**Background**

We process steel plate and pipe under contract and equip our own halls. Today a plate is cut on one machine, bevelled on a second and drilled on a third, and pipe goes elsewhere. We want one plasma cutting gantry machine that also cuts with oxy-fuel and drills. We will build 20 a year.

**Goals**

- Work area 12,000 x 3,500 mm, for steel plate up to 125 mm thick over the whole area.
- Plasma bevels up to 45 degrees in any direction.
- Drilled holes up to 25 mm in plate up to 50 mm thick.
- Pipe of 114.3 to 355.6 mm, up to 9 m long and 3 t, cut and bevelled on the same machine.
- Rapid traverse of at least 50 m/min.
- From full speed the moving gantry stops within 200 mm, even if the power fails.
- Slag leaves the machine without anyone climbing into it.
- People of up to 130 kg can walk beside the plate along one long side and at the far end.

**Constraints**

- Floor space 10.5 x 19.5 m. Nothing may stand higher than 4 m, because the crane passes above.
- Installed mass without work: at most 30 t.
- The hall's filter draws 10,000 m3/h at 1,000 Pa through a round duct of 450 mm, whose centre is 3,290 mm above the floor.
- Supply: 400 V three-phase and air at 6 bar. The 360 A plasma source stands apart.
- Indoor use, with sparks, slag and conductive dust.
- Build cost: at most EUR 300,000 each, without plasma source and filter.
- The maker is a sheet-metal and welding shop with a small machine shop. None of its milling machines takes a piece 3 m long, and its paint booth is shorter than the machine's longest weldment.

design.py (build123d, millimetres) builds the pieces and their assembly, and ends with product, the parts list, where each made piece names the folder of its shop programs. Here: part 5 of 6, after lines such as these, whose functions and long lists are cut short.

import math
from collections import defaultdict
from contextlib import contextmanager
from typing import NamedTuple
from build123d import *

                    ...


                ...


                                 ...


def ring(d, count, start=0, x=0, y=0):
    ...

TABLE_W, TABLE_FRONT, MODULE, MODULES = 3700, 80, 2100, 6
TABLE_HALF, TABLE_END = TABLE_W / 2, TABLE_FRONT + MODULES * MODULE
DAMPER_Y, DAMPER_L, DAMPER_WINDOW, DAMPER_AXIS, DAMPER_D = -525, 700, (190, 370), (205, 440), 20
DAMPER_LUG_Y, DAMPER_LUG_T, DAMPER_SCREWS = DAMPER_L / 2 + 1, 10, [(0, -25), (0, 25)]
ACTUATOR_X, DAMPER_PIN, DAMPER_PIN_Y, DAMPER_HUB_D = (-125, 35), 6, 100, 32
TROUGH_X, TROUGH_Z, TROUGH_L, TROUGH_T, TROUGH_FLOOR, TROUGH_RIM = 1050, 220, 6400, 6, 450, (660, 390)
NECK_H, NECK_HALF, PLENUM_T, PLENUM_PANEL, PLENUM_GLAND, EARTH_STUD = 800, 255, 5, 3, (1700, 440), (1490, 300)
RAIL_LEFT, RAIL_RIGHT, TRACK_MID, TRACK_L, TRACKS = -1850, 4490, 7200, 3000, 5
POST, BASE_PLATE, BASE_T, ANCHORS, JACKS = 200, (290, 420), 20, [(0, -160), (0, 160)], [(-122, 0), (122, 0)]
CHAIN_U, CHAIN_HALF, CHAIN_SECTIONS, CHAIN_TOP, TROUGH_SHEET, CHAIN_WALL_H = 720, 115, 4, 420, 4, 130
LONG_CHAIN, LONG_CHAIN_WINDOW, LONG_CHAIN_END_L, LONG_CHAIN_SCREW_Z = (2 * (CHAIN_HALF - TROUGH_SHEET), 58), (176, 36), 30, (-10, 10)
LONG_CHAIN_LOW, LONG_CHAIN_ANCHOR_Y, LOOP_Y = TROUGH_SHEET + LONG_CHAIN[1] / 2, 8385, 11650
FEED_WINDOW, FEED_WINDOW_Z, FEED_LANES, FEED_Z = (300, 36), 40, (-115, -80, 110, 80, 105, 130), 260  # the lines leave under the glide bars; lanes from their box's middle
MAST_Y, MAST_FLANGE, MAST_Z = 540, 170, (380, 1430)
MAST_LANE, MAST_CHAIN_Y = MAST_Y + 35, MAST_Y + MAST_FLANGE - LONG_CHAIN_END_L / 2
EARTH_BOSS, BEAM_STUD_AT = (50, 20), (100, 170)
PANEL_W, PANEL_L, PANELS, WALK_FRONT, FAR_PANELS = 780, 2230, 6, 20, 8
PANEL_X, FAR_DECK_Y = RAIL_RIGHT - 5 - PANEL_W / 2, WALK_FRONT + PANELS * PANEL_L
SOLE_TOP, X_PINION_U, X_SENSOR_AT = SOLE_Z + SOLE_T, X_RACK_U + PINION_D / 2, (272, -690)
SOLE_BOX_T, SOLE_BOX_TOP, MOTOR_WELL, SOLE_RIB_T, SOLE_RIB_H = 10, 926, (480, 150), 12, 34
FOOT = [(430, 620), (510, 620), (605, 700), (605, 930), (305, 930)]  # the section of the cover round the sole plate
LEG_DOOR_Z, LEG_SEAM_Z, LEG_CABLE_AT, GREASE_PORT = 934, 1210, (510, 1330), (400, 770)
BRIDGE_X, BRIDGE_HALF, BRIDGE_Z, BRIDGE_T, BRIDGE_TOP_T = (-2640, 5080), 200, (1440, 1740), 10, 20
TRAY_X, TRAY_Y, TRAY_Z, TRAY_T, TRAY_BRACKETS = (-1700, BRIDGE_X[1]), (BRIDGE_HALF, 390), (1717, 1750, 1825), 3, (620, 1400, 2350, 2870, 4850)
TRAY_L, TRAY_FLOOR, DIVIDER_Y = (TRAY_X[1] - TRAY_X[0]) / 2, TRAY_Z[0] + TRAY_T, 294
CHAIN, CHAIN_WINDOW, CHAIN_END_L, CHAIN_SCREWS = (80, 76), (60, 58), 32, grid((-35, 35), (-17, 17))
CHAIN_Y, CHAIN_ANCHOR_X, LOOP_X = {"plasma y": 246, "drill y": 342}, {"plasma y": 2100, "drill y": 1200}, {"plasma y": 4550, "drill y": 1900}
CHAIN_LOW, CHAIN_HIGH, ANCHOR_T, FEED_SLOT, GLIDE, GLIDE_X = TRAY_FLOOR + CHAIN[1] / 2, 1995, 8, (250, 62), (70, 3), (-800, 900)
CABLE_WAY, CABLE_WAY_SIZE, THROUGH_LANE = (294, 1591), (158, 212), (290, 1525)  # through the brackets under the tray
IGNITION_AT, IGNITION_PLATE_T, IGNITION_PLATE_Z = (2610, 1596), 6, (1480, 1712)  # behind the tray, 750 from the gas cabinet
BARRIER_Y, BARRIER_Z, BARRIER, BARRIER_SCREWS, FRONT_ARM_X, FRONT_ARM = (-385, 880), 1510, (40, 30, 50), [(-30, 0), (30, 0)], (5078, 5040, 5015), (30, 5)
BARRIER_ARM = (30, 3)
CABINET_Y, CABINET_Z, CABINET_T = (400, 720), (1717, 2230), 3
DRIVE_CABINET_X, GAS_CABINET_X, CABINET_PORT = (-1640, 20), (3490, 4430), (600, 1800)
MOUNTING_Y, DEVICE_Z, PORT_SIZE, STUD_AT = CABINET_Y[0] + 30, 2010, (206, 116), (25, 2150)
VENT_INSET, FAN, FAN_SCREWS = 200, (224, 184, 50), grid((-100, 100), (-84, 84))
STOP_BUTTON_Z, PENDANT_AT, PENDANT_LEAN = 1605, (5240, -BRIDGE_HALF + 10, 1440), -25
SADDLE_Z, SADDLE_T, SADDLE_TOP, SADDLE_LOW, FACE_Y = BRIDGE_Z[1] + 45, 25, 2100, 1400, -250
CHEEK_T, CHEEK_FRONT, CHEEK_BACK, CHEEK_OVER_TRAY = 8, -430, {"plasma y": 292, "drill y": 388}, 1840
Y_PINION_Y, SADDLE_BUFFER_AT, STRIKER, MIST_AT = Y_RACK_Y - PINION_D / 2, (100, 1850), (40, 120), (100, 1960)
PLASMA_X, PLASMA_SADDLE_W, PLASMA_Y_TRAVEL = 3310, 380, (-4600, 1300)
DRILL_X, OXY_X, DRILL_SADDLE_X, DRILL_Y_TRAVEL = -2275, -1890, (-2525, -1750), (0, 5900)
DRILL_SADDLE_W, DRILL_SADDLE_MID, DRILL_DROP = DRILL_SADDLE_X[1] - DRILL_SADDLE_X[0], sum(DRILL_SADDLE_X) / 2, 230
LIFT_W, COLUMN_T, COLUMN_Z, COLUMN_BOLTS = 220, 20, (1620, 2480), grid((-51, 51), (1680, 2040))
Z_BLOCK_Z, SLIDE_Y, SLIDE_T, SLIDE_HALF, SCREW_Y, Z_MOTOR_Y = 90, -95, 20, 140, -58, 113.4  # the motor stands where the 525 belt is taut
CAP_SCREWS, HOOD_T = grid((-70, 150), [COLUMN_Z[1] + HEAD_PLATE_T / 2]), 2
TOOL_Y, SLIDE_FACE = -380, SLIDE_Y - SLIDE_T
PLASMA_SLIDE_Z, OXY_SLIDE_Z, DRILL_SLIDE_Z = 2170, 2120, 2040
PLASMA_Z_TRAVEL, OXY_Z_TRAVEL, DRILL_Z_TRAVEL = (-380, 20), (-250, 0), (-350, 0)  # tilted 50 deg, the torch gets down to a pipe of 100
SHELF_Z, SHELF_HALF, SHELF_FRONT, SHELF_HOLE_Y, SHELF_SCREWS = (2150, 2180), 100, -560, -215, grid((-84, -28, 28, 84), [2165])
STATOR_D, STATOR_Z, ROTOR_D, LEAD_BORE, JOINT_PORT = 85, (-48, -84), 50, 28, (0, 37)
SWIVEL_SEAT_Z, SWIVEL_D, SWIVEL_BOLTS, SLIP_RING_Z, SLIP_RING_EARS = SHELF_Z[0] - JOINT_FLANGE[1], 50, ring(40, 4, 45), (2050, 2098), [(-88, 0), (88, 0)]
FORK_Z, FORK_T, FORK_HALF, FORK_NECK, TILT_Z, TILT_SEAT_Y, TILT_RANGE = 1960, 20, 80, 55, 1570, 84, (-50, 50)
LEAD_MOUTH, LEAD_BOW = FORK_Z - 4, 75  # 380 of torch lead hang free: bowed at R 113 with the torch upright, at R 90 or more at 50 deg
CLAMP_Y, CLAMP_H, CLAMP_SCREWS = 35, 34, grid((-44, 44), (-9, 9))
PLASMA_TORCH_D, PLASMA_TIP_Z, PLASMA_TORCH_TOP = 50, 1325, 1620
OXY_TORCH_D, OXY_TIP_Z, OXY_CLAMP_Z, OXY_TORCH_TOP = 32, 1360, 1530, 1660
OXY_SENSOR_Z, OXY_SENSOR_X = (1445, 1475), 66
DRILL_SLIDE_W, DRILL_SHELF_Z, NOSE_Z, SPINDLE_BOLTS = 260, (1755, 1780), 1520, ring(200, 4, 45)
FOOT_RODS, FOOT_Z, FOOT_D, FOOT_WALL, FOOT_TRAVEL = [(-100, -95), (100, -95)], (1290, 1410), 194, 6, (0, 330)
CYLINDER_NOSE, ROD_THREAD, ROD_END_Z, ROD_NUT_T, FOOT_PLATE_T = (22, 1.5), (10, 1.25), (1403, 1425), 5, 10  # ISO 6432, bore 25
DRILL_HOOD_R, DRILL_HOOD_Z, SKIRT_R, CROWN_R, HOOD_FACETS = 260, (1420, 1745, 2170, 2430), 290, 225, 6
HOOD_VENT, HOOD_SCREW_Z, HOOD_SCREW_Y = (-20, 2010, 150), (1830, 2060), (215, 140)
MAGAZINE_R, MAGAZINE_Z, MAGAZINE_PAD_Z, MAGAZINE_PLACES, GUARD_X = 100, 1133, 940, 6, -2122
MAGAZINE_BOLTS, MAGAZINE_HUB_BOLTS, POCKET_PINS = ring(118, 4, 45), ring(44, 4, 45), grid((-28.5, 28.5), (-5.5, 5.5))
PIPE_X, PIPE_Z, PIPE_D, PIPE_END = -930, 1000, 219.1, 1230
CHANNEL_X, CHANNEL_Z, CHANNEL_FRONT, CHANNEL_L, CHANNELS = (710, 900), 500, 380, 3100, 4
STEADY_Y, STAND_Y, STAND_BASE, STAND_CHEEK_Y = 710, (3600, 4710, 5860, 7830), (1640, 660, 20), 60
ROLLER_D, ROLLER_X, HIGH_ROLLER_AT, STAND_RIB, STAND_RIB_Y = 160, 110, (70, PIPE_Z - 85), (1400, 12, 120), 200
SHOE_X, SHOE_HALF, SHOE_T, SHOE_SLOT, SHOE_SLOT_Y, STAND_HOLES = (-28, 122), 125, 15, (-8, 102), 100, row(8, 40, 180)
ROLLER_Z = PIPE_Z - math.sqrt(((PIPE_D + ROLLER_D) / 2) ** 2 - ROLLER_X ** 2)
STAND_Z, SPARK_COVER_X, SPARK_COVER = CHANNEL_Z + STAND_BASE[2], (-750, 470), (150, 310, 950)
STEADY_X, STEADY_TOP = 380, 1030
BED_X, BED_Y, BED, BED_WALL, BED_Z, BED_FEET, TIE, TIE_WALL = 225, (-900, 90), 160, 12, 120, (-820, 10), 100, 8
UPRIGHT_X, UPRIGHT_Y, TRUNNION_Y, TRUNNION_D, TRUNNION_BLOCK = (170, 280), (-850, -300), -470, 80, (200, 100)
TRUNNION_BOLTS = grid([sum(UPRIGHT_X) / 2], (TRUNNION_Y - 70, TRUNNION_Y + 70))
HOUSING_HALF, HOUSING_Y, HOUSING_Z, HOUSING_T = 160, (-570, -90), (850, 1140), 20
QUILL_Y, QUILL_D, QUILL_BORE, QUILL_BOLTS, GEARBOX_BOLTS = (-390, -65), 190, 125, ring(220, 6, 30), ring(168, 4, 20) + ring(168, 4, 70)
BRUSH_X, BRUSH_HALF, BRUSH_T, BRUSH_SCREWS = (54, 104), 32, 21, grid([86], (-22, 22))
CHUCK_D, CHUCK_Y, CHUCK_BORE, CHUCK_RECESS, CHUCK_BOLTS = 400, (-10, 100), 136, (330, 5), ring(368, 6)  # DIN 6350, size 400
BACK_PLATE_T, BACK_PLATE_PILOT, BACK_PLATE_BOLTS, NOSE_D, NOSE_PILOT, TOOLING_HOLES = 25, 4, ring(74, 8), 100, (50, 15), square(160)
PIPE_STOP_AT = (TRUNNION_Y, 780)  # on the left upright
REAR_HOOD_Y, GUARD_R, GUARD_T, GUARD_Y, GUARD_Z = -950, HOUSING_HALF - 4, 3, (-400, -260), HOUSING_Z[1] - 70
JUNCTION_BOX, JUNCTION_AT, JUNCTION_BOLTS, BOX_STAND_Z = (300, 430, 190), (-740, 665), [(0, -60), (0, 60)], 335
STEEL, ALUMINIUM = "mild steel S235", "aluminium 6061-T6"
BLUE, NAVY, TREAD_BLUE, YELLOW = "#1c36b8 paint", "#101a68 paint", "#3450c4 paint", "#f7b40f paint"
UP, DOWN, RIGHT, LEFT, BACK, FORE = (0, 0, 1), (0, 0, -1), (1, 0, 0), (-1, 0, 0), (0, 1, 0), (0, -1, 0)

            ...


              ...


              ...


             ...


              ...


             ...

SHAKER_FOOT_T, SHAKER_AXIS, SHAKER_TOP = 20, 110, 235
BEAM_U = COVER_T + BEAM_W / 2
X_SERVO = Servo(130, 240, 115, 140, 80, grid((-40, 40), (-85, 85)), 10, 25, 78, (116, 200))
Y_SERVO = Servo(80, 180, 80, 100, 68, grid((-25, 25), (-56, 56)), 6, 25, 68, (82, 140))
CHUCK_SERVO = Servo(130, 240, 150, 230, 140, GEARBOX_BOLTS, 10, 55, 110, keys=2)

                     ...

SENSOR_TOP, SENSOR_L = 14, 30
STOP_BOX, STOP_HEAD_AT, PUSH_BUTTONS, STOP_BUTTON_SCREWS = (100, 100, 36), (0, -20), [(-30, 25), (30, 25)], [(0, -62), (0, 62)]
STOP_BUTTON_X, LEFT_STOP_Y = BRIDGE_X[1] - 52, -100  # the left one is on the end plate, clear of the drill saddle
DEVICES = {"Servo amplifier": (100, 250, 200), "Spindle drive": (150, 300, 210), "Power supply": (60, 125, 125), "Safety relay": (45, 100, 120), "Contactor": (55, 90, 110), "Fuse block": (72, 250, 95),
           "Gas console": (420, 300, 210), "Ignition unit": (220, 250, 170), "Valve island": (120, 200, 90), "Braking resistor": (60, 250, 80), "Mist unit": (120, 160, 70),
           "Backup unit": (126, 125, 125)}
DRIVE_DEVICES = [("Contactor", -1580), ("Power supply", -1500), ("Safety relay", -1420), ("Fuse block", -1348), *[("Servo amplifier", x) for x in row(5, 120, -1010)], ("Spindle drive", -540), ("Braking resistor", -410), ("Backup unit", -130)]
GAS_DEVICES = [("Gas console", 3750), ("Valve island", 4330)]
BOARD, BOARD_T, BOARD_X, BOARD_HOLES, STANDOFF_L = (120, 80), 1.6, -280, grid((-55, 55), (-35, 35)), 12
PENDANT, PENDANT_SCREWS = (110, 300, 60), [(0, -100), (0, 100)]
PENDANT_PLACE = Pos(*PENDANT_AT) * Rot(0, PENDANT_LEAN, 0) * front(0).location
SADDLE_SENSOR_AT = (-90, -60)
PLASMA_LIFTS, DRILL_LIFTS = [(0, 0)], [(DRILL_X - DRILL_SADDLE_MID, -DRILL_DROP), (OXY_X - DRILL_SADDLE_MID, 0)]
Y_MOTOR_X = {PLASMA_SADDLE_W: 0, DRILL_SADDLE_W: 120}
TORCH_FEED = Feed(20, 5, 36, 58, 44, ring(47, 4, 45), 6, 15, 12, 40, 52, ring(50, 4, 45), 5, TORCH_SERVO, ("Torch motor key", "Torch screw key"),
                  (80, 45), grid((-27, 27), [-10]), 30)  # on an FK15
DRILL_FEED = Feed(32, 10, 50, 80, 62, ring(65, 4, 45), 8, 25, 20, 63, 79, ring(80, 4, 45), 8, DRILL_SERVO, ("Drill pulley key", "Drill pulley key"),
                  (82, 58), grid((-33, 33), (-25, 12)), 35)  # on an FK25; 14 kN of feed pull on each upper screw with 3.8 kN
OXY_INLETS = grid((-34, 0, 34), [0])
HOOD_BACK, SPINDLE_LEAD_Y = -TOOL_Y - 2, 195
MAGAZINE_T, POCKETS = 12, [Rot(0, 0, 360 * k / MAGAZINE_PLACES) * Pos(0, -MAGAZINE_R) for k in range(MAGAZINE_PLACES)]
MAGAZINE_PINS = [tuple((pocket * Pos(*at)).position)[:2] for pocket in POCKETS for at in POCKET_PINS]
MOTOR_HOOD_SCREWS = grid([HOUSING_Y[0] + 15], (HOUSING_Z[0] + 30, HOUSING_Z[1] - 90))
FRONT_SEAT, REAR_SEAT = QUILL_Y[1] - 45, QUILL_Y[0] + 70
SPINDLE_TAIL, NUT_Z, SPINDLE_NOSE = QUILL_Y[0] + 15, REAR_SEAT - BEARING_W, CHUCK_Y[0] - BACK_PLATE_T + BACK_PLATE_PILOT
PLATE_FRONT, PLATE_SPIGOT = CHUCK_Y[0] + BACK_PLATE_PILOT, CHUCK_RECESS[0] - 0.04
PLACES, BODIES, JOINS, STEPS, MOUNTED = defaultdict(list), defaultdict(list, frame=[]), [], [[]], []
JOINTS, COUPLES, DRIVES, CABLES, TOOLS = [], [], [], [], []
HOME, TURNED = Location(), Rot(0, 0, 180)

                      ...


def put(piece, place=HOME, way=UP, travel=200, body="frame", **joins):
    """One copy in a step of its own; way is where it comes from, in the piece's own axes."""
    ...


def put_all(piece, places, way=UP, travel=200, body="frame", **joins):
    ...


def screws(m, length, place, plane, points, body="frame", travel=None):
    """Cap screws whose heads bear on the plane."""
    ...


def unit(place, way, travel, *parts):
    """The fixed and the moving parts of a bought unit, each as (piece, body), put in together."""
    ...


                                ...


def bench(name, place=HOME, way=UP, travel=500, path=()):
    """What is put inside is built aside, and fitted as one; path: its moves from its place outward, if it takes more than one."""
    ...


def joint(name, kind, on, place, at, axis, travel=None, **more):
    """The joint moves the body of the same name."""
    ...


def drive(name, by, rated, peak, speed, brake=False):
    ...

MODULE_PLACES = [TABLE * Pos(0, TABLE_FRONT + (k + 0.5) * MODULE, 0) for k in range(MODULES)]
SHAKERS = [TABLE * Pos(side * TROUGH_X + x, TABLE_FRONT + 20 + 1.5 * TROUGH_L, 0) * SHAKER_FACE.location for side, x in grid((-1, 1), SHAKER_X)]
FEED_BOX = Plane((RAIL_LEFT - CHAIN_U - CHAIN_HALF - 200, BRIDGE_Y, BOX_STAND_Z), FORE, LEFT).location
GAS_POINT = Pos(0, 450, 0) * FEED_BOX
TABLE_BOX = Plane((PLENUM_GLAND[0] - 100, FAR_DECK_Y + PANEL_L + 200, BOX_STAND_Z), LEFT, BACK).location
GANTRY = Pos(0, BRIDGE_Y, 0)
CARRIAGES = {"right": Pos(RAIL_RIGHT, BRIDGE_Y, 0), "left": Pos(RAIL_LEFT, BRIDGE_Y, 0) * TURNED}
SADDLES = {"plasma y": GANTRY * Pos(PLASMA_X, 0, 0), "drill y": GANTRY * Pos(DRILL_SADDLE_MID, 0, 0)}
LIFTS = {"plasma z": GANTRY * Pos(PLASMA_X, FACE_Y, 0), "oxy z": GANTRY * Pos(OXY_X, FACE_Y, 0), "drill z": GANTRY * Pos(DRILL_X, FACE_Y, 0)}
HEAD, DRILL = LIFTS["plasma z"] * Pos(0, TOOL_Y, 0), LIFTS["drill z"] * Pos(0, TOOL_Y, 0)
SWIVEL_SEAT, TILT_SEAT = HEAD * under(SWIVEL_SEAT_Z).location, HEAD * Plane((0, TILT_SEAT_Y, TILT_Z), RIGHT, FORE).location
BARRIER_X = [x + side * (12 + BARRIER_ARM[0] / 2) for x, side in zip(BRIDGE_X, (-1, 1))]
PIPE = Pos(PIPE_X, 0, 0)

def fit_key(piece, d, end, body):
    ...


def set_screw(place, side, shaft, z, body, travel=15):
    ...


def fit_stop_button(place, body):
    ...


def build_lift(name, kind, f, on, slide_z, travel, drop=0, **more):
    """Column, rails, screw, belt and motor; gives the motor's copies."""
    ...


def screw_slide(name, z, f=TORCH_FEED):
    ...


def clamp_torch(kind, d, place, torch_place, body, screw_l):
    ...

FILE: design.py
def build_oxy_lift():
    z, place = "oxy z", LIFTS["oxy z"]
    drive(z, build_lift(z, "Torch", TORCH_FEED, "drill y", OXY_SLIDE_Z, OXY_Z_TRAVEL), 5000, 7000, 50, True)
    put("Oxy slide", place, FORE, body=z)
    screw_slide(z, OXY_SLIDE_Z)
    axis = place * Pos(0, SLIDE_FACE - CLAMP_Y, 0)
    torch = clamp_torch("Oxy", OXY_TORCH_D, axis * Pos(0, 0, OXY_CLAMP_Z), axis, z, 30)
    put("Oxy sensor", axis, DOWN, 130, z)
    set_screw(axis, front, OXY_TORCH_D, sum(OXY_SENSOR_Z) / 2, z)
    TOOLS.append({"on": torch, "at": point(axis, (0, 0, OXY_TIP_Z)), "payload_kg": 3})


def build_drill():
    z, place = "drill z", LIFTS["drill z"]
    feed = build_lift(z, "Drill", DRILL_FEED, "drill y", DRILL_SLIDE_Z, DRILL_Z_TRAVEL, DRILL_DROP, after={"pressure foot": FOOT_TRAVEL[1]})
    drive(z, feed, 10000, 14000, 100, True)  # 9.5 N m x 2 on a lead of 10; the amplifier keeps the peak to what the belt bears
    with bench("drill slide", place, FORE):
        slide = put("Drill slide", place, body=z)
        put("Thrust ledge", place, BACK, body=z, weld=[slide])
        shelf = put("Drill shelf", DRILL, FORE, body=z, weld=[slide])
        put_all("Drill gusset", [DRILL * Pos(side * (DRILL_SLIDE_W / 2 - 7), 0, 0) for side in (-1, 1)], body=z, weld=[slide, shelf])
    screw_slide(z, DRILL_SLIDE_Z, DRILL_FEED)
    joint("spindle", "hinge", z, DRILL, (0, 0, NOSE_Z), UP)
    motor = unit(DRILL, UP, 600, ("Drill spindle", z), ("Drill spindle shaft", "spindle"))
    screws(12, 45, DRILL, top(DRILL_SHELF_Z[1] + 25), SPINDLE_BOLTS, z, 550)
    drive("spindle", motor, 140, 200, 12000)
    rods = [DRILL * Pos(*at, DRILL_SHELF_Z[1]) for at in FOOT_RODS]
    cylinders = [unit(rod, UP, 450, ("Foot cylinder", z), ("Foot cylinder rod", "pressure foot")) for rod in rods]
    put_all("Rod nut", [DRILL * Pos(*at, FOOT_Z[1] + FOOT_PLATE_T) for at in FOOT_RODS], DOWN, 30, "pressure foot")
    with bench("pressure foot", DRILL, path=[(0, 0, -22), (0, -300, 0)]):
        plate = put("Foot plate", DRILL, body="pressure foot")
        put("Foot sleeve", DRILL, DOWN, body="pressure foot", weld=[plate])
    put_all("Rod nut", [DRILL * Pos(*at, FOOT_Z[1] - ROD_NUT_T) for at in FOOT_RODS], DOWN, 15, "pressure foot")
    joint("pressure foot", "slide", z, rods[0], (0, 0, 0), UP, FOOT_TRAVEL)
    for cylinder in cylinders:
        drive("pressure foot", cylinder, 220, 220, 300)  # drawing in at 6 bar; each pushes with 290
    tool = put("Drill tool", DRILL * Pos(0, 0, NOSE_Z), DOWN, 250, "spindle", press=motor[1:])  # the drawbar holds it in the taper
    TOOLS.append({"on": tool, "at": point(DRILL, (0, 0, NOSE_Z - 210)), "payload_kg": 10})


def build_drill_hood():
    body = "drill y"
    with bench("drill hood", DRILL, FORE, 700):
        hood = put("Drill hood", DRILL, body=body)
        put("Drill hood skirt", DRILL, DOWN, body=body, weld=[hood])
        crown = put("Drill hood crown", DRILL, body=body, weld=[hood])
        put("Drill hood lid", DRILL, body=body, weld=[crown])
    screws(5, 10, DRILL, left(-DRILL_HOOD_R), grid([-HOOD_SCREW_Y[0]], HOOD_SCREW_Z), body)
    screws(5, 10, DRILL, right(DRILL_HOOD_R), grid([HOOD_SCREW_Y[1]], HOOD_SCREW_Z), body)


def build_magazine():
    place, name = DRILL * Pos(0, MAGAZINE_R, 0), "magazine"
    motor = unit(place, UP, 400, ("Magazine drive", "gantry"), ("Magazine drive flange", name))
    screws(6, 16, place, top(MAGAZINE_PAD_Z + 8), MAGAZINE_BOLTS, "gantry")
    with bench("magazine disc"):
        disc = put("Magazine disc", place, body=name)
        put_all("Dowel", [place * Pos(*at, MAGAZINE_Z) for at in MAGAZINE_PINS], travel=30, body=name, press=[disc])
    screws(6, 20, place, top(MAGAZINE_Z + MAGAZINE_T), MAGAZINE_HUB_BOLTS, name)
    put_all("Drill tool", [place * pocket * Pos(0, 0, MAGAZINE_Z + MAGAZINE_T + 25) for pocket in POCKETS[1:]], travel=300, body=name, rests=[disc])
    joint(name, "hinge", "gantry", place, (0, 0, MAGAZINE_Z), UP)
    drive(name, motor, 13, 30, 90)  # 0.32 N m x 50 x 0.85


def build_stand(y, walls):
    place, number = PIPE * Pos(0, y, 0), len(PLACES["Stand base"]) + 1
    with bench(f"stand {number}", travel=700):
        base = put("Stand base", place, rests=walls[int((y - CHANNEL_FRONT) // CHANNEL_L)])
        put_all("Stand rib", [place * Pos(0, side * STAND_RIB_Y, 0) for side in (-1, 1)], DOWN, weld=[base])
        for turn in (HOME, TURNED):
            under_roller = place * turn * Pos(ROLLER_X, 0, 0)
            shoe = put("Roller shoe", under_roller)
            put_all("Stand cheek", [under_roller * Pos(0, side * STAND_CHEEK_Y, 0) for side in (-1, 1)], weld=[shoe])
            in_slot = [x for x in STAND_HOLES if SHOE_SLOT[0] <= x - ROLLER_X <= SHOE_SLOT[1]]
            screws(16, 35, place * turn, top(STAND_Z + SHOE_T), grid((in_slot[0], in_slot[-1]), (-SHOE_SLOT_Y, SHOE_SLOT_Y)))
        for side in (-1, 1) if y == STEADY_Y else ():
            wrap = put("Steady wrap", place * Pos(side * (STEADY_X + 20), 0, 0), weld=[base])
            put_all("Steady side", [place * Pos(side * (STEADY_X + 20) + dx, 0, 0) for dx in (-38, 38)], weld=[wrap])
        for side, hand in ((-1, "left"), (1, "right")):
            axle, name = place * Plane((side * ROLLER_X, 0, ROLLER_Z), RIGHT, FORE).location, f"{hand} roller {number}"
            unit(axle, BACK, 200, ("Pipe roller bush", "frame"), ("Pipe roller", name))
            screws(20, 160, axle, top(STAND_CHEEK_Y + 6), [(0, 0)])
            put("Roller nut", axle * under(-STAND_CHEEK_Y - 6).location, travel=40)
            joint(name, "hinge", "frame", axle, (0, 0, 0), UP)
    return base


def build_headstock():
    middle, axis = sum(UPRIGHT_X) / 2, PIPE * rear(0).location * Pos(0, PIPE_Z)
    seats = [PIPE * Pos(side * middle, TRUNNION_Y, PIPE_Z) for side in (-1, 1)]
    box = PIPE * Plane((-BED_X - BED / 2 - 8, *JUNCTION_AT), FORE, LEFT).location
    with bench("pedestal"):
        beams = put_all("Bed beam", [PIPE * Pos(side * BED_X, 0, 0) for side in (-1, 1)])
        put_all("Bed tie", [PIPE * Pos(0, y, 0) for y in (BED_Y[0] + 100, BED_Y[1] - 300)], weld=beams)
        for x, beam in zip((-BED_X, BED_X), beams):
            for y, way in ((BED_Y[0] - 2, FORE), (BED_Y[1] + 2, BACK)):
                put("Bed cap", PIPE * Pos(x, y, 0), way, weld=[beam])
        for side, beam, at in zip((-1, 1), beams, seats):
            sides = put_all("Upright side", [PIPE * Pos(side * x, 0, 0) for x in (UPRIGHT_X[0] + 5, UPRIGHT_X[1] - 5)])
            join("weld", beam, *sides)
            put("Upright front", PIPE * Pos(side * middle, 0, 0), FORE, weld=sides)
            put("Upright back", PIPE * Pos(side * middle, 0, 0), BACK, weld=sides)
            put("Trunnion seat", at, weld=sides)
        put("Junction bracket", box, weld=beams[:1])
        for k, (x, y) in enumerate(grid((-BED_X, BED_X), BED_FEET), 1):
            with bench(f"foot {k}", PIPE, DOWN, 100):
                MOUNTED.append(put("Levelling foot", PIPE * Pos(x, y, BED_Z)))
                put("Foot nut", PIPE * Pos(x, y, 0) * under(BED_Z).location, DOWN, 80)
    put("Junction box", box)
    screws(8, 20, box, under(-8), JUNCTION_BOLTS)
    fit_stop_button(PIPE * left(-UPRIGHT_X[1]).location * Pos(*flip_x([PIPE_STOP_AT])[0]), "frame")
    with bench("headstock"):
        wall = put("Housing wall", PIPE * Pos(0, HOUSING_Y[1], 0))
        cheeks = [put("Housing cheek", PIPE * Pos(side * (HOUSING_HALF - HOUSING_T / 2), 0, 0), (side, 0, 0), weld=[wall]) for side in (-1, 1)]
        pins = [put("Trunnion", PIPE * Plane((side * HOUSING_HALF, TRUNNION_Y, PIPE_Z), BACK, (side, 0, 0)).location, weld=[cheek]) for side, cheek in zip((-1, 1), cheeks)]
        put("Housing roof", PIPE, weld=cheeks)
        hump = put("Housing hump", PIPE, weld=cheeks)
        put_all("Housing hump end", [PIPE * Pos(0, y, 0) for y in (GUARD_Y[1], GUARD_Y[0] + GUARD_T)], weld=[hump])
        with bench("quill", axis, UP, 500):
            quill = put("Quill", axis)
            cones = []
            for place in (axis * Pos(0, 0, FRONT_SEAT), axis * under(REAR_SEAT).location):
                cup, cone = unit(place, UP, 120, ("Bearing cup", "frame"), ("Bearing cone", "chuck"))
                join("press", cup, quill)
                cones.append(cone)
            put("Shaft seal", axis, press=[quill])
        screws(12, 45, axis, top(QUILL_Y[1]), QUILL_BOLTS)
        put("Chuck spindle", axis * Rot(0, 0, -90), UP, 400, "chuck", press=cones)
        put("Earth brush", axis, RIGHT, 100)
        screws(6, 25, axis, top(QUILL_Y[1] + BRUSH_T - 6), BRUSH_SCREWS)
        put("Lock nut", axis, DOWN, 300, "chuck")
        face = PIPE * Plane((0, QUILL_Y[0], PIPE_Z), DOWN, FORE).location
        with bench("chuck drive", face, UP, 300):
            motor = unit(face, UP, 300, ("Chuck motor", "frame"), ("Chuck motor shaft", "chuck"))
            for turn in (HOME, TURNED):
                fit_key("Chuck key", CHUCK_SERVO.shaft, face * turn * Pos(0, 0, -CHUCK_SERVO.shaft_l), "chuck")
        screws(10, 30, face, top(15), GEARBOX_BOLTS, travel=600)
        put("Gearbox cover", PIPE, weld=cheeks)
        with bench("motor hood"):
            hood = put("Motor hood", PIPE)
            put("Motor hood end", PIPE, FORE, weld=[hood])
        screws(5, 12, PIPE, right(HOUSING_HALF + HOOD_T), MOTOR_HOOD_SCREWS)
        screws(5, 12, PIPE, left(-HOUSING_HALF - HOOD_T), flip_x(MOTOR_HOOD_SCREWS))
    for at, pin in zip(seats, pins):
        put("Trunnion cap", at, clamp=[pin])  # the headstock is clamped level; tipping it is no joint here
        screws(16, 150, at, top(121), [(0, y - TRUNNION_Y) for _, y in TRUNNION_BOLTS])
    with bench("chuck and plate", axis, UP, 100):
        chuck = put("Pipe chuck", axis, UP, 100, "chuck")
        put("Back plate", axis, DOWN, 100, "chuck")
        screws(16, 40, axis, under(SPINDLE_NOSE), CHUCK_BOLTS, "chuck")
    screws(12, 45, axis, top(PLATE_FRONT), BACK_PLATE_BOLTS, "chuck", 200)
    put("Pipe", axis, UP, 100, "chuck", clamp=[chuck])
    joint("chuck", "hinge", "frame", axis, (0, 0, FRONT_SEAT), UP)
    drive("chuck", motor, 1500, 2400, 60, True)  # 9.5 N m x 200 x 0.8


def build_pipe_station():
    walls = [put_all("Channel wall", [PIPE * Pos(0, CHANNEL_FRONT + (k + 0.5) * CHANNEL_L, 0) * turn for turn in (HOME, TURNED)], travel=1100) for k in range(CHANNELS)]
    MOUNTED.extend(name for pair in walls for name in pair)
    build_stand(STEADY_Y, walls)
    stands = {y: build_stand(y, walls) for y in STAND_Y}
    build_headstock()
    return stands


# ---------------------------------------------------------------- cables, hoses and energy chains
# The chains are bought by the metre: 80 x 76, 3600 long for the plasma saddle and 4400 for the drill saddle, and 214 x 58, 7400 long, for the gantry.
# Their end brackets are pieces, and clamp the lines; the links, which roll over as the axes move, are drawn as the strands of their side bands
LEAD, EARTH, OXYGEN, FUEL, AIR = "black rubber", "#8fb51c plastic", "#1f3f9a rubber", "#a8281e rubber", "#20242c rubber"
LINKS, CONDUIT = "black plastic", "zinc steel"
AMPLIFIERS = [device for device in DRIVE_DEVICES if device[0] == "Servo amplifier"]
CONTACTOR, SUPPLY, RELAY, FUSES, SPINDLE_DRIVE, RESISTOR, BACKUP = *DRIVE_DEVICES[:4], *DRIVE_DEVICES[-3:]
CONSOLE, VALVES = GAS_DEVICES
IGNITION_X = row(2, DEVICES["Ignition unit"][1], IGNITION_AT[0])
LANE, FEED_DROP, TURN_Z = 22, 110, 1694  # in a chain; of a line under the tray; the middle of a hose's turn up into it
SERVICE_LOOPS, SERVICE_LOOP_Z = ((415, 4880, 120), (435, RAIL_RIGHT + LEG_CABLE_AT[0], 160)), 1810  # spare length of the right carriage's leads: y, x, radius
TERMINAL_X, TERMINAL_Y, TERMINAL_Z = row(4, 16, -10), MOUNTING_Y + STANDOFF_L + 6, 35  # the IO board's terminals, from its middle
VALVE_TERMINAL, SUPPLY_TERMINAL, BUS_TERMINAL, ARC_TERMINAL, HEIGHT_TERMINAL = 37, -40, -14, 14, 38


def on(body, place, *corners):
    """Corners of a cable's way that move with the body; a fourth number is the bend's radius."""
    return [(body, (place * Pos(*c[:3])).position, c[3:]) for c in corners]


def riding(*corners): return on("gantry", GANTRY, *corners)


def cable(d, way, finish=LEAD, hanging=()):
    """Lays a cable along the corners, rounded at three and a half diameters; from the last it may hang down through further points."""
    ways = [(b[1] - a[1]).normalized() for a, b in zip(way, way[1:])]
    through = [(way[0][0], way[0][1], ways[0])]
    for (body, at, radius), come, go in zip(way[1:], ways, ways[1:]):
        back = (radius[0] if radius else 3.5 * d) * math.tan(math.radians(come.get_angle(go) / 2))
        through += [(body, at - come * back, come), (body, at + go * back, go)]
    through += [(way[-1][0], way[-1][1], ways[-1]), *[(body, at, Vector(DOWN)) for body, at, _ in hanging]]
    through = [p for p, last in zip(through, [None, *through]) if not last or (p[1] - last[1]).length > 2]
    CABLES.append({"d": d, "finish": finish, "through": [[body, [round(v, 1) for v in at], [round(v, 4) for v in along]] for body, at, along in through]})


def outlet(device, dx, y, z):
    """From the underside of a unit in a cabinet to a lane along x; a device of None is the IO board."""
    if device is None:
        return riding((BOARD_X - dx, TERMINAL_Y, DEVICE_Z - TERMINAL_Z), (BOARD_X - dx, TERMINAL_Y, z), (BOARD_X - dx, y, z))
    return riding((device[1] + dx, y, DEVICE_Z - DEVICES[device[0]][1] / 2), (device[1] + dx, y, z))


def upper_terminal(dx, y, z):
    """From a terminal on the IO board's upper edge to a lane along x."""
    x, edge = BOARD_X - dx, DEVICE_Z + TERMINAL_Z
    return riding((x, TERMINAL_Y, edge), (x, TERMINAL_Y, edge + 40), (x, y, edge + 40), (x, y, z))


def lane_of(way): return (way[-1][1] - GANTRY.position).Y, way[-1][1].Z


def under_tray(way, x, dy, dz):
    """Out of a cabinet's end, down at x, and into the way under the tray."""
    y, z = lane_of(way)
    return way + riding((x, y, z), (x, y, THROUGH_LANE[1] + dz), (x, THROUGH_LANE[0] + dy, THROUGH_LANE[1] + dz))


def from_gas_cabinet(way, x, dy, dz):
    y, z = lane_of(way)
    return way + riding((GAS_CABINET_X[0] - 90, y, z), (x + 180, y, THROUGH_LANE[1] + dz), (x, y, THROUGH_LANE[1] + dz), (x, THROUGH_LANE[0] + dy, THROUGH_LANE[1] + dz))


def long_loop(x, up=0):
    return on("frame", HOME, *[(x, LOOP_Y + up, level, (CHAIN_TOP - LONG_CHAIN_LOW) / 2 + up) for level in (CHAIN_TOP + up, LONG_CHAIN_LOW - up)])


def long_chain(way, x, k):
    """Down the mast, round the loop of the long chain, along its trough and out through the wall to the feed box; the last three go to the gas point."""
    box = (FEED_BOX, GAS_POINT)[k // 3].position
    y, rise = box.Y + FEED_LANES[k], box.X + 105
    way = way + riding((-2200, MAST_LANE, way[-1][1].Z), (x, MAST_LANE, way[-1][1].Z), (x, MAST_LANE, CHAIN_TOP))
    return way + long_loop(x) + on("frame", HOME, (x, LONG_CHAIN_ANCHOR_Y - 100, LONG_CHAIN_LOW), (x, LONG_CHAIN_ANCHOR_Y - 200, FEED_WINDOW_Z),
                                   (x, y, FEED_WINDOW_Z), (rise, y, FEED_WINDOW_Z), (rise, y, FEED_Z), (box.X, y, FEED_Z))


def lay_supply():
    middle, (lane_y, lane_z) = RAIL_LEFT - CHAIN_U, THROUGH_LANE
    for x, up in grid((middle - 100, middle + 100), (-21, 21)):
        cable(14, riding((x, MAST_Y + MAST_FLANGE, CHAIN_TOP + up)) + long_loop(x, up) + on("frame", HOME, (x, LONG_CHAIN_ANCHOR_Y + LONG_CHAIN_END_L / 2, LONG_CHAIN_LOW - up)), LINKS)
    for k, (d, way) in enumerate(((24, outlet(CONTACTOR, 18, 528, 1800)), (12, outlet(RELAY, -10, 508, 1810)))):
        cable(d, long_chain(way + riding((-1800, *lane_of(way))), middle + 70 - 25 * k, k))
    z = lane_z - 20
    cable(30, long_chain(riding((IGNITION_X[0], 520, z), (2250, 520, z), (1950, lane_y + 55, z), (-1700, lane_y + 55, z)), middle + 15, 2))
    for k, (finish, way) in enumerate(((OXYGEN, outlet(CONSOLE, -150, 615, 1770)), (FUEL, outlet(CONSOLE, -110, 632, 1785)), (AIR, outlet(VALVES, -30, 512, 1790)))):
        way = from_gas_cabinet(way, 3000 + 25 * k, -20 - 20 * k, -20)
        cable(14, long_chain(way + riding((-1700, *lane_of(way))), middle - 10 - 25 * k, k + 3), finish)
    cable(10, under_tray(outlet(None, VALVE_TERMINAL, 670, 1800), 260, 0, -20) + from_gas_cabinet(outlet(CONSOLE, -180, 535, 1820), 2950, 0, -20)[::-1])
    way = outlet(CONSOLE, -60, 586, 1790)  # the plasma gases, in one sheath
    cable(14, way + riding((3400, *lane_of(way)), (2950, 500, 1660), (IGNITION_X[1], 500, 1660)), OXYGEN)
    links = [(CONTACTOR, FUSES, 516), (FUSES, AMPLIFIERS[0], 502), (SUPPLY, FUSES, 488), (FUSES, SPINDLE_DRIVE, 472), *((a, b, 560) for a, b in zip(AMPLIFIERS, AMPLIFIERS[1:])),
             (SUPPLY, BACKUP, 457), (RELAY, BACKUP, 532), (CONSOLE, VALVES, 490), (SPINDLE_DRIVE, RESISTOR, 490),
             (CONTACTOR, RELAY, 502), (RELAY, AMPLIFIERS[0], 545), (AMPLIFIERS[-1], SPINDLE_DRIVE, 560)]  # the last row is the stop circuit
    for (a, ax), (b, bx), y in links:
        cable(8, riding((ax + 8, y, DEVICE_Z + DEVICES[a][1] / 2), (ax + 8, y, CABINET_Z[1] - 35), (bx - 8, y, CABINET_Z[1] - 35), (bx - 8, y, DEVICE_Z + DEVICES[b][1] / 2)))
    for terminal, dx, z in ((SUPPLY_TERMINAL, -10, CABINET_Z[1] - 12), (BUS_TERMINAL, 10, CABINET_Z[1] - 22)):
        x = BOARD_X - terminal
        cable(6, riding((RELAY[1] + dx, TERMINAL_Y, DEVICE_Z + DEVICES[RELAY[0]][1] / 2), (RELAY[1] + dx, TERMINAL_Y, z), (x, TERMINAL_Y, z), (x, TERMINAL_Y, DEVICE_Z + TERMINAL_Z)))
    x, y, z = DRIVE_CABINET_X[1] - VENT_INSET, CABINET_Y[1] - 30, STUD_AT[1]
    cable(5, riding((x, y, DEVICE_Z + FAN[1] / 2), (x, y, z), (SUPPLY[1] - 15, y, z), (SUPPLY[1] - 15, 545, z), (SUPPLY[1] - 15, 545, DEVICE_Z + DEVICES[SUPPLY[0]][1] / 2)))
    for left_end, _ in (DRIVE_CABINET_X, GAS_CABINET_X):
        x = left_end + STUD_AT[0]
        cable(5, riding((x, MOUNTING_Y + 12, z), (x, 510, z), (x, 575, z - 60), (x, 640, z), (x, CABINET_Y[1] - 12, z)), EARTH)
    x = CONTACTOR[1] - 15
    cable(5, riding((x, MOUNTING_Y + 6, DEVICE_Z + DEVICES[CONTACTOR[0]][1] / 2), (x, MOUNTING_Y + 6, z - 50), (DRIVE_CABINET_X[0] + STUD_AT[0], MOUNTING_Y + 6, z - 6)), EARTH)
    way = under_tray(upper_terminal(ARC_TERMINAL, 660, 1785), 290, 25, -4)  # arc voltage and plate contact
    cable(5, way + riding((2000, *lane_of(way)), (2250, 440, lane_z + 10), (IGNITION_X[0], 440, lane_z + 10)))

def lay_carriages():
    (u, z), socket, well_y, low, high = LEG_CABLE_AT, servo_socket(X_SERVO), 20 - MOTOR_WELL[1], SOLE_TOP + 18, SOLE_TOP + 50
    for side, back in (("left", -1), ("right", 1)):
        place = CARRIAGES[side]
        motor = on("gantry", place, (u, 0, z - 10), (u, 0, SOLE_TOP + socket[2]), (X_PINION_U + socket[0], 0, SOLE_TOP + socket[2]))
        sensor = on("gantry", place, (u, back * 100, z + 15), (X_PINION_U + 40, back * 100, z + 15), (X_PINION_U, well_y, z - 50), (X_PINION_U, well_y, low), (X_SENSOR_AT[0], well_y, low),
                    (X_SENSOR_AT[0], -250, low), (X_SENSOR_AT[0], -400, high), (*X_SENSOR_AT, high), (*X_SENSOR_AT, SOLE_TOP + SENSOR_TOP))
        if side == "left":
            ways = [way + riding((-1900, *lane_of(way)), (RAIL_LEFT - u, y, way[-1][1].Z)) for way, y in ((outlet(AMPLIFIERS[0], -20, 600, 1780), 450), (outlet(None, TERMINAL_X[0], 650, 1780), 470))]
        else:
            ways = [under_tray(outlet(AMPLIFIERS[0], 20, 570, 1800), 120, 40, 17), under_tray(outlet(None, TERMINAL_X[1], 650, 1820), 150, 15, 17)]
            for way, (y, x, r) in zip(ways, SERVICE_LOOPS):
                level = lane_of(way)[1]
                way += riding((4430, *lane_of(way)), (4540, y, level), (x - 2 * r, y, level), (x - 2 * r, y, SERVICE_LOOP_Z, r), (x, y, SERVICE_LOOP_Z, r))
                way += riding((x, y, level), (RAIL_RIGHT + u, y, level - 120)) if x < RAIL_RIGHT + u else []
        for d, way, inside in zip((14, 5), ways, (motor, sensor)):
            cable(d, way + [("gantry", Vector(way[-1][1].X, way[-1][1].Y, inside[0][1].Z), ())] + inside)
    way, x = outlet(RELAY, 0, 545, 1770), BRIDGE_X[0] - 25
    cable(6, way + riding((-1900, *lane_of(way)), (x, 420, STOP_BUTTON_Z), (x, LEFT_STOP_Y + STOP_BOX[0] / 2, STOP_BUTTON_Z)))
    way = under_tray(outlet(RELAY, 12, 520, 1775), 180, -35, 17)
    cable(6, way + riding((TRAY_BRACKETS[-1] + 50, *lane_of(way)), (STOP_BUTTON_X, lane_of(way)[0], STOP_BUTTON_Z), (STOP_BUTTON_X, -BRIDGE_HALF, STOP_BUTTON_Z)))
    way, (long, h, deep), (y0, y1), z = under_tray(outlet(RELAY, 18, 530, 1825), 100, -60, 17), BARRIER, BARRIER_Y, BARRIER_Z
    x, front_x, beside = BARRIER_X[1] - (BARRIER_ARM[0] + deep) / 2, FRONT_ARM_X[-1] - deep / 2, BRIDGE_X[1] + 16
    cable(6, way + riding((x, *lane_of(way)), (x, y1 - 100, z + 60), (x, y1, z + 60), (x, y1, z + h / 2)))  # to the rear light barrier, and on to the front one
    cable(6, riding((x, y1 - long / 2, z), (x, 500, z), (beside, 260, z - 40), (beside, -235, z - 40), (front_x, -280, z - 40), (front_x, -330, z), (front_x, y0 + long / 2, z)))
    way = under_tray(outlet(RELAY, -12, 535, 1785), 210, -10, 17)
    cable(8, way + riding((BRIDGE_X[1] + 60, *lane_of(way))) + on("gantry", GANTRY * PENDANT_PLACE, (0, PENDANT[1] / 2 + 80, 30), (0, PENDANT[1] / 2, 30)))
    way, x, y, z = outlet(AMPLIFIERS[4], -20, 620, 1820), RAIL_LEFT - FOOT[2][0] - 25, FACE_Y + TOOL_Y + MAGAZINE_R, MAGAZINE_PAD_Z + 100
    cable(10, way + riding((-1900, *lane_of(way)), (x, 400, way[-1][1].Z), (x, 400, z), (x, y, z), (DRILL_X - 45, y, z)))


def chain_loop(saddle, across, up):
    """From a chain's lower run round its loop to the saddle; across and up are the place in its section. The drill's upper run sags and glides."""
    y, x, low, high = CHAIN_Y[saddle] + across, LOOP_X[saddle] + up, CHAIN_LOW - up, CHAIN_HIGH + up
    if saddle == "plasma y":
        return riding(*[(x, y, level, (high - low) / 2) for level in (low, high)])
    crest, sag = high - 45, CHAIN_LOW + CHAIN[1] + up
    return on(saddle, GANTRY, *[(x, y, level, (crest - low) / 2) for level in (low, crest)], (1500, y, crest, 900), (900, y, sag, 900), (-200, y, sag, 1500), (-1500, y, high, 900))


def lay_chain(saddle, w):
    for across, up in grid((-34, 34), (-32, 0, 32)):
        y = CHAIN_Y[saddle] + across
        fixed, moving = riding((CHAIN_ANCHOR_X[saddle] + CHAIN_END_L, y, CHAIN_LOW - up)), on(saddle, SADDLES[saddle], (w / 2 + CHEEK_T + CHAIN_END_L, y, CHAIN_HIGH + up))
        cable(12, fixed + chain_loop(saddle, across, up) + moving, LINKS)


def cross_chain(way, saddle, across, up):
    """Along under the tray, where no saddle comes, up through its floor, round the saddle's chain and in through its cheek; across and up are the lane in the chain."""
    y, low, anchor, (from_y, z) = CHAIN_Y[saddle] + across * LANE, CHAIN_LOW - up * LANE, CHAIN_ANCHOR_X[saddle], lane_of(way)
    start = way[0][1].X
    if start < DRIVE_CABINET_X[1]:
        x, below = 130 + 2 * (y - TRAY_Y[0]), low - FEED_DROP
        way = way + riding((x, from_y, z), (x, from_y, below), (x, y, below), (anchor - 230, y, below), (anchor - 70, y, low))
    else:
        if start > GAS_CABINET_X[0]:
            x, below = 3380 - 2 * (y - DIVIDER_Y), 2 * TURN_Z - low
            way = way + riding((x, from_y, z), (x, from_y, below))
        else:
            x, below = 2250, z
            way = way + riding((x, from_y, z))
        r = (low - below) / 2
        way += riding((x, y, below), *[(anchor - 25 - r, y, level, r) for level in (below, low)])
    return way + chain_loop(saddle, across * LANE, up * LANE), y, CHAIN_HIGH + up * LANE


def lay_saddle(saddle, w, amplifier, terminal, z):
    """What both saddles have: the chain, and the leads of traverse motor and home sensor."""
    place, socket = SADDLES[saddle], servo_socket(Y_SERVO)
    lay_chain(saddle, w)
    way, y, level = cross_chain(outlet(amplifier, 0, 545, z), saddle, -1, 0)
    cable(12, way + on(saddle, place, (Y_MOTOR_X[w], y, level), (Y_MOTOR_X[w], Y_PINION_Y + socket[0], SADDLE_Z + SADDLE_T + socket[2])))
    way, y, level = cross_chain(outlet(None, terminal, 640, z), saddle, -1, -1)
    cable(5, way + on(saddle, place, (SADDLE_SENSOR_AT[0], y, level), (*SADDLE_SENSOR_AT, level), (*SADDLE_SENSOR_AT, SADDLE_Z + SADDLE_T + SENSOR_TOP)))


def lift_socket(f, x, drop=0):
    out, _, down = servo_socket(f.servo)
    return x, FACE_Y + Z_MOTOR_Y + out, COLUMN_Z[1] - drop - down


def lay_plasma_head():
    saddle, lift, place = "plasma y", "plasma z", SADDLES["plasma y"]
    lay_saddle(saddle, PLASMA_SADDLE_W, AMPLIFIERS[1], TERMINAL_X[2], 1790)
    way, y, z = cross_chain(outlet(AMPLIFIERS[1], 25, 595, 1825), saddle, -1, 1)
    socket = lift_socket(TORCH_FEED, 0)
    cable(12, way + on(saddle, place, (0, y, z), (0, y, socket[2]), socket))

    way, y, z = cross_chain(outlet(RELAY, -18, 545, 1830), saddle, 0, 1)
    x, over = -PLASMA_SADDLE_W / 2 - CHEEK_T - 10, SADDLE_TOP + 30
    cable(6, way + on(saddle, place, (-60, y, z), (-60, y, over), (x, y, over), (x, y, z), (x, BARRIER_Y[0], z), (x, BARRIER_Y[0], BARRIER_Z + BARRIER[1] / 2)))

    def over_the_cap(start, across, up, x, top_z):
        way, y, z = cross_chain(start, saddle, across, up)
        return way + on(saddle, place, (x, y, z), (x, y, 2280), (x + 130, y - 60, 2480), (x + 110, -100, top_z - 90))

    bow = on("swivel", HEAD, (0, -LEAD_BOW, (LEAD_MOUTH + PLASMA_TORCH_TOP) / 2)) + on("tilt", HEAD, (0, 0, PLASMA_TORCH_TOP))
    cable(24, over_the_cap(riding((IGNITION_X[0], 470, 1575)), 0, 0, 60, 2870) + on(lift, HEAD, (0, 0, 2870), (0, 0, LEAD_MOUTH)), hanging=bow)
    cable(6, over_the_cap(outlet(AMPLIFIERS[2], -20, 570, 1825), 1, 1, 90, 2830) + on(lift, HEAD, (0, JOINT_PORT[1], 2830), (0, JOINT_PORT[1], SWIVEL_SEAT_Z - STATOR_Z[1])))
    ring_z, hole_y = sum(SLIP_RING_Z) / 2 + 4, SHELF_HOLE_Y - TOOL_Y
    cable(10, over_the_cap(outlet(AMPLIFIERS[2], 20, 595, 1800), 1, 0, 25, 2800) + on(lift, HEAD, (0, hole_y, 2800), (0, hole_y, ring_z), (0, 50, ring_z)))
    cable(5, over_the_cap(outlet(RELAY, 5, 520, 1800), 1, -1, 45, 2780) + on(lift, HEAD, (14, hole_y, 2780), (14, hole_y, ring_z), (14, 48, ring_z)))  # the collision switch
    r, above, behind, port_z = SWIVEL_D / 2 + 4, FORK_Z + 45, TILT_SEAT_Y + 142, TILT_Z - JOINT_PORT[1]
    cable(6, on("swivel", HEAD, (0, r, SLIP_RING_Z[0]), (0, r, above), (0, behind, above), (0, behind, port_z), (0, TILT_SEAT_Y - STATOR_Z[1], port_z)))
    for body, seat_place in ((lift, SWIVEL_SEAT), ("swivel", TILT_SEAT)):  # each encoder's lead joins the motor's cable at the stator
        cable(3, on(body, seat_place, (12, JOINT_PORT[1] - 2, -94.5), (12, JOINT_PORT[1] - 2, STATOR_Z[1])))
    cable(4, on("swivel", HEAD, (r, 0, SLIP_RING_Z[0]), (r, 0, above), (80, 60, above), (80, 60, TILT_Z + 230)) + on("tilt", HEAD, (0, 48, TILT_Z + 110), (0, 48, TILT_Z + 52)))


def lay_drill_head():
    saddle, place = "drill y", SADDLES["drill y"]
    (drill_x, _), (oxy_x, _) = DRILL_LIFTS
    lay_saddle(saddle, DRILL_SADDLE_W, AMPLIFIERS[3], TERMINAL_X[3], 1810)
    way, y, z = cross_chain(outlet(AMPLIFIERS[3], 25, 570, 1775), saddle, 0, -1)
    socket = lift_socket(DRILL_FEED, drill_x, DRILL_DROP)
    cable(12, way + on(saddle, place, (0, y, z), (drill_x, y, socket[2]), socket))
    way, y, z = cross_chain(outlet(AMPLIFIERS[4], 20, 595, 1775), saddle, -1, 1)
    socket = lift_socket(TORCH_FEED, oxy_x)
    cable(12, way + on(saddle, place, (100, y, z), (100, y, socket[2]), (oxy_x, 100, socket[2]), socket))
    way, y, z = cross_chain(outlet(SPINDLE_DRIVE, 0, 620, 1790), saddle, 0, 0)
    box_z, end_z = DRILL_SHELF_Z[1] + 340, DRILL_SHELF_Z[1] + 430
    cable(20, way + on(saddle, place, (-20, y, z), (-20, y, 2450), (drill_x, 50, 2740, 150)) + on("drill z", DRILL, (0, SPINDLE_LEAD_Y, 2740, 150), (0, SPINDLE_LEAD_Y, box_z), (0, 120, box_z)))
    way, y, z = cross_chain(outlet(VALVES, 30, 514, 1815), saddle, 0, 1)
    # four air tubes in one sheath: the foot's two ways, the drawbar's release, and the mist unit's supply
    (mist_y, mist_z), (mist_w, mist_h, _), mist_x = MIST_AT, DEVICES["Mist unit"], -DRILL_SADDLE_W / 2 - 50
    cable(6, on(saddle, place, (-18, y, z), (mist_x, y, z), (mist_x, mist_y + mist_w / 2, z)), AIR)
    cable(8, on(saddle, place, (mist_x, mist_y, mist_z + mist_h / 2), (mist_x, mist_y, 2660, 120))
          + on("drill z", DRILL, (40, SPINDLE_LEAD_Y, 2660, 120), (40, SPINDLE_LEAD_Y, end_z + 150), (25, 0, end_z + 150), (25, 0, DRILL_SHELF_Z[1] + 480)), AIR)
    cable(12, way + on(saddle, place, (-60, y, z), (-60, y, 2450), (drill_x - 40, 50, 2700, 120))
          + on("drill z", DRILL, (-40, SPINDLE_LEAD_Y, 2700, 120), (-40, SPINDLE_LEAD_Y, end_z + 120), (*FOOT_RODS[0], end_z + 120), (*FOOT_RODS[0], end_z)), AIR)
    cable(8, on("drill z", DRILL, *[(x - math.copysign(17, x), y, end_z - 10) for x, y in FOOT_RODS]), AIR)
    (x, y), port_z = FOOT_RODS[0], DRILL_SHELF_Z[1] + 15
    cable(6, on("drill z", DRILL, (x, y, end_z + 50), (x - 60, y, end_z + 50), (x - 60, y, port_z), (x - 17, y, port_z)), AIR)
    cable(6, on("drill z", DRILL, (x, y - 17, port_z), (x, y - 55, port_z), (-x, y - 55, port_z), (-x, y - 17, port_z)), AIR)
    cable(6, on("drill z", DRILL, (-80, 0, end_z + 120), (0, 0, end_z + 120), (0, 0, DRILL_SHELF_Z[1] + 480)), AIR)
    torch = LIFTS["oxy z"] * Pos(0, SLIDE_FACE - CLAMP_Y, 0)
    for k, (finish, lane, (x, _)) in enumerate(zip((OXYGEN, FUEL, OXYGEN), ((1, 0), (1, 1), (1, -1)), OXY_INLETS)):
        way, y, z = cross_chain(outlet(CONSOLE, 60 + 40 * k, 560 + 28 * k, 1816), saddle, *lane)
        cable(12, way + on(saddle, place, (30 + 20 * k, y, z), (30 + 20 * k, y, 2720, 150)) + on("oxy z", torch, (20 * k - 200, 0, 2720, 100), (x, 0, 2400, 150), (x, 0, OXY_TORCH_TOP + 30)), finish)
    for side, start in ((1, upper_terminal(HEIGHT_TERMINAL, 625, 1835)), (-1, outlet(CONSOLE, 0, 540, 1840))):  # height sensor and igniter
        way, y, z = cross_chain(start, saddle, -0.5 * side, -0.5)
        x = side * OXY_SENSOR_X
        cable(6, way + on(saddle, place, (10, y, z), (10, y, 2750, 150)) + on("oxy z", torch, (-230, 12 * side, 2750, 100), (x, 0, 2380, 150), (x, 0, OXY_SENSOR_Z[1])))


def lay_floor():
    """Dampers, shakers, the work's return lead and the chuck."""
    box, under_box = TABLE_BOX.position, BOX_STAND_Z - JUNCTION_BOX[1] / 2
    for module, (x, z) in zip(MODULE_PLACES, ring(28, MODULES, 0, *PLENUM_GLAND)):
        y = module.position.Y + DAMPER_Y + DAMPER_LUG_Y + DAMPER_LUG_T + 45
        cable(10, on("frame", HOME, (x, box.Y, z), (x, y, z), (TABLE_HALF + DAMPER_AXIS[0] + ACTUATOR_X[0], y, z)), CONDUIT)  # air and 24 V in one steel conduit
    for (side, k), motor in zip(grid((-1, 1), (0, 1)), SHAKERS):  # under the far deck, clear of the slag
        x, lane, behind = box.X + side * (100 + 25 * k), TABLE_HALF + side * TROUGH_X + 170 + 25 * k, box.Y + 90 - 25 * k
        rise = motor.position.X, FAR_DECK_Y - 60
        cable(12, on("frame", HOME, (x, behind, under_box), (x, behind, 6), (lane, behind, 6), (lane, FAR_DECK_Y + 150, 6), (*rise, 6), (*rise, 600)) + on("frame", motor, (0, 0, SHAKER_TOP + 150), (0, 0, SHAKER_TOP)))
    cable(20, on("frame", HOME, (EARTH_STUD[0], box.Y, EARTH_STUD[1]), (EARTH_STUD[0], FAR_DECK_Y + PANEL_L + EARTH_BOSS[1] + 12, EARTH_STUD[1])))
    for side, rail in ((-1, RAIL_LEFT), (1, RAIL_RIGHT)):
        x, y, stud_x, stud_y = box.X + side * 143, box.Y + 175, rail + side * (BEAM_U + BEAM_STUD_AT[0]), TRACK_MID + TRACKS * TRACK_L / 2 - 250 + BEAM_STUD_AT[1]
        cable(8, on("frame", HOME, (x, y, under_box), (x, y, 4), (stud_x, y, 4), (stud_x, stud_y + 200, 4), (stud_x, stud_y + 80, BASE_T + 6), (stud_x, stud_y + 6, BASE_T + 6)), EARTH)
    feed, (y, z) = FEED_BOX.position, JUNCTION_AT
    x, z = PIPE_X - BED_X - BED / 2 - 110, z - JUNCTION_BOX[1] / 2
    for d, aside in ((24, 0), (20, 30), (10, 55)):  # the chuck's motor, the pipe's return, and the stop circuit
        out, across, along, rise = feed.X - 100 - aside, 2300 - aside, RAIL_LEFT + 50 + aside, x - 50 + aside
        cable(d, on("frame", HOME, (out, feed.Y - 100, under_box), (out, feed.Y - 100, 12), (out, across, 12), (along, across, 12), (along, -500, 12), (rise, y - 400, 12),
                    (rise, y - 400, z - 150), (rise, y - 60, z - 150), (rise, y - 60, z)))
    brush_y = QUILL_Y[1] + BRUSH_T / 2
    cable(20, on("frame", HOME, (PIPE_X - BRUSH_X[1], brush_y, PIPE_Z), (PIPE_X - 140, brush_y, PIPE_Z), (PIPE_X - 260, brush_y - 30, PIPE_Z), (PIPE_X - 260, brush_y - 30, z + 150), (x, y + 400, z + 150), (x, y + JUNCTION_BOX[0] / 2, z + 150)))
    (stop_y, stop_z), stop_x = PIPE_STOP_AT, PIPE_X - UPRIGHT_X[1] - 25
    cable(6, on("frame", HOME, (stop_x, stop_y - STOP_BOX[0] / 2, stop_z), (stop_x, stop_y - 80, stop_z), (x, stop_y - 80, stop_z), (x, y + JUNCTION_BOX[0] / 2, stop_z)))
    to_table = ((16, LEAD, feed, 160), (20, LEAD, feed, 120), (10, LEAD, feed, 80), (14, AIR, GAS_POINT.position, 10))  # 400 V, the work's return, bus and stop circuit, air
    for k, (d, finish, source, out) in enumerate(to_table):
        start, aisle, behind, end = (source.X - out, source.Y + 100), feed.X - 280 + 30 * k, box.Y + 450 - 30 * k, box.X + 60 - 40 * k
        cable(d, on("frame", HOME, (*start, under_box), (*start, d / 2), (aisle, source.Y + 350, d / 2), (aisle, behind, d / 2), (end, behind, 8 + d / 2), (end, box.Y + 150, 8 + d / 2), (end, box.Y + 150, under_box)), finish)
    out, _, along = servo_socket(CHUCK_SERVO)
    cable(20, on("frame", HOME, (x + 30, y - 100, z), (x + 30, y - 100, z - 130), (x + 30, y - 360, z - 130), (PIPE_X, y - 360, z + 150), (PIPE_X, QUILL_Y[0] - along, z + 150), (PIPE_X, QUILL_Y[0] - along, PIPE_Z - out)))


def lay_cables():
    lay_supply()
    lay_carriages()
    lay_plasma_head()
    lay_drill_head()
    lay_floor()


# ---------------------------------------------------------------- what is bought: name, material, finish, grams
X_GUIDE, X_SET = "profile rail 35, 14280 long, butt-jointed, with two blocks, 49.5 kN", "rack and pinion set, module 2 helical, 30 teeth, hardened, 14000 long"
DAMPER_DRIVE = "pneumatic rotary actuator 90 deg, 40 N m at 6 bar, with end stops and 24 V pilot valve"
Y_GUIDE, Y_SET = "profile rail 30, 7640 long, butt-jointed, with four blocks, 38.7 kN", "rack and pinion set, module 2 helical, 30 teeth, hardened, 7500 long"
Z_GUIDE = "profile rail 30, 850 long, with two blocks, 38.7 kN"
X_DRIVE = "servo motor 400 V 2 kW, 6.7 N m, with spring brake 12 N m, absolute encoder and planetary gearbox 10 to 1, slotted flange"
Y_DRIVE = "servo motor 400 V 0.75 kW, 2.4 N m, with spring brake 4.5 N m, absolute encoder and planetary gearbox 10 to 1, slotted flange"
CHUCK_DRIVE = "servo motor 400 V 2 kW, 9.5 N m, with brake, absolute encoder and industrial planetary gearbox 200 to 1, 1750 N m, shaft 55 with two keyways"
INDEXER = "servo motor 400 V 0.1 kW with absolute encoder and planetary gearbox 50 to 1, flange output"
SPINDLE = "motor spindle 400 V 11 kW, 140 N m, 2000 rpm, steep taper 40, with drawbar, encoder, fan and rotary union for oil mist"
REDUCER = "strain wave reducer, hollow unit 25, 100 to 1, 67 N m, bore 30, with crossed-roller output bearing"
JOINT_MOTOR, ENCODER = "frameless servo motor 85 x 23, 400 V 0.3 kW, 1.2 N m", "absolute multi-turn magnetic ring encoder, bore 50, 5 V"
ROTOR_BEARING, TAPER_BEARING = "sealed ball bearing 6810, 50 x 65 x 7", "taper roller bearing 30216, 80 x 140"
SLIP_RING, STOP_STATION = "through-bore slip ring 50, 12 ways, 600 V 5 A", "control station: emergency stop with two break contacts, reset and hold buttons"
CYLINDER, ROLLER = "air cylinder ISO 6432, 25 x 330, double acting", "steel roller 160 x 104 on ball bearings, 20 kN"
MOTOR_BLACK = "#1c1c26 paint"
BOUGHT = {
    "Damper actuator": (DAMPER_DRIVE, "aluminium", "anodised aluminium", 2000),
    "Damper pin": ("spring pin ISO8752 6 x 32", "spring steel", "blackened steel", None),
    "Damper actuator hub": (DAMPER_DRIVE, "steel", "bright steel", 300),
    "Leaf spring": ("conveyor leaf 135 x 6 with clamp feet, 30 deg, 1050 N/mm", "spring steel", "blackened steel", None),
    "Unbalance motor": ("unbalance motor 400 V 0.35 kW, 1000 rpm, 4 kN", "aluminium", "#d06a1c paint", 24000),
    "Duct riser": ("spiral duct 450, flanged, 1920 long", "galvanised steel DX51D", "zinc steel", None),
    "Duct run": ("spiral duct 450, flanged, 2030 long", "galvanised steel DX51D", "zinc steel", None),
    "Duct bend": ("segmented duct bend 450, 90 deg, flanged", "galvanised steel DX51D", "zinc steel", None),
    "Buffer": ("hydraulic safety shock absorber, body 36, stroke 50, 700 J, with square flange", "steel", "blackened steel", 950),
    "X buffer": ("hydraulic safety shock absorber, body 45, stroke 50, 1300 J, with square flange", "steel", "blackened steel", 1500),
    "Chain end": ("end bracket with strain relief for energy chain 80 x 76", "PA6-GF30", "black plastic", None),
    "Long chain end": ("end bracket with strain relief for energy chain 214 x 58, 222 over its fixing faces", "PA6-GF30", "black plastic", None),
    "Light barrier": ("retro-reflective safety light barrier, 24 V, range 10 m, two outputs", "aluminium", "black paint", 120),
    "Reflector": ("triple reflector for a safety light barrier", "acrylic", "white plastic", None),
    "Braking resistor": ("braking resistor 47 ohm 400 W, 8 kJ, with thermal switch", "aluminium", "bright aluminium", 1500),
    "Backup unit": ("capacitor back-up 24 V 20 A, 1 kJ, with mains-failure contact", "aluminium", "dark grey paint", 1200),
    "Mist unit": ("minimum-quantity lubricator, 1 litre, air 6 bar", "aluminium", "light grey paint", 2200),
    "Oxy sensor": ("capacitive height sensor with ring electrode and spark igniter, for torch shank 32, 24 V", "stainless steel 304", "bright steel", 750),
    "Table box": ("control box 300 x 430 x 190, IP65, with main switch, fuses, stop contactor, four motor starters, 24 V supply, bus node with six outputs, air manifold and 400 A bar", "steel", BLUE, 14000),
    "Deck plate": ("tread plate 5 mm, 780 x 2230", STEEL, TREAD_BLUE, None),
    "Stair plate": ("tread plate 5 mm, 330 x 2400", STEEL, TREAD_BLUE, None),
    "Platform plate": ("tread plate 5 mm, 1265 x 1200", STEEL, TREAD_BLUE, None),
    "Step plate": ("tread plate 5 mm, 3040 x 362", STEEL, TREAD_BLUE, None),
    "X rail": (X_GUIDE, "bearing steel", "ground steel", 90000),
    "X block": (X_GUIDE, "bearing steel", "ground steel", 1450),
    "X rack": (X_SET, "steel C45", "ground steel", 57000),
    "X motor": (X_DRIVE, "aluminium", MOTOR_BLACK, 18500), "X motor shaft": (X_DRIVE, "alloy steel", "bright steel", 750), "X pinion": (X_SET, "case-hardening steel 16MnCr5", "ground steel", 600),
    "Y motor": (Y_DRIVE, "aluminium", MOTOR_BLACK, 6300), "Y motor shaft": (Y_DRIVE, "alloy steel", "bright steel", 700), "Y pinion": (Y_SET, "case-hardening steel 16MnCr5", "ground steel", 600),
    "Y rail": (Y_GUIDE, "bearing steel", "ground steel", 34200), "Y block": (Y_GUIDE, "bearing steel", "ground steel", 880), "Y rack": (Y_SET, "steel C45", "ground steel", 30500),
    "Z rail": (Z_GUIDE, "bearing steel", "ground steel", 3800), "Z block": (Z_GUIDE, "bearing steel", "ground steel", 880),
    "Home sensor": ("inductive proximity switch M12 x 1, 24 V PNP, senses at 4 mm", "brass", "nickel", 30),
    "Servo amplifier": ("two-axis servo amplifier 400 V, 2 x 6 A (18 A peak), brake outputs, safe stop 1 and safe torque off", "aluminium", "dark grey paint", 3800),
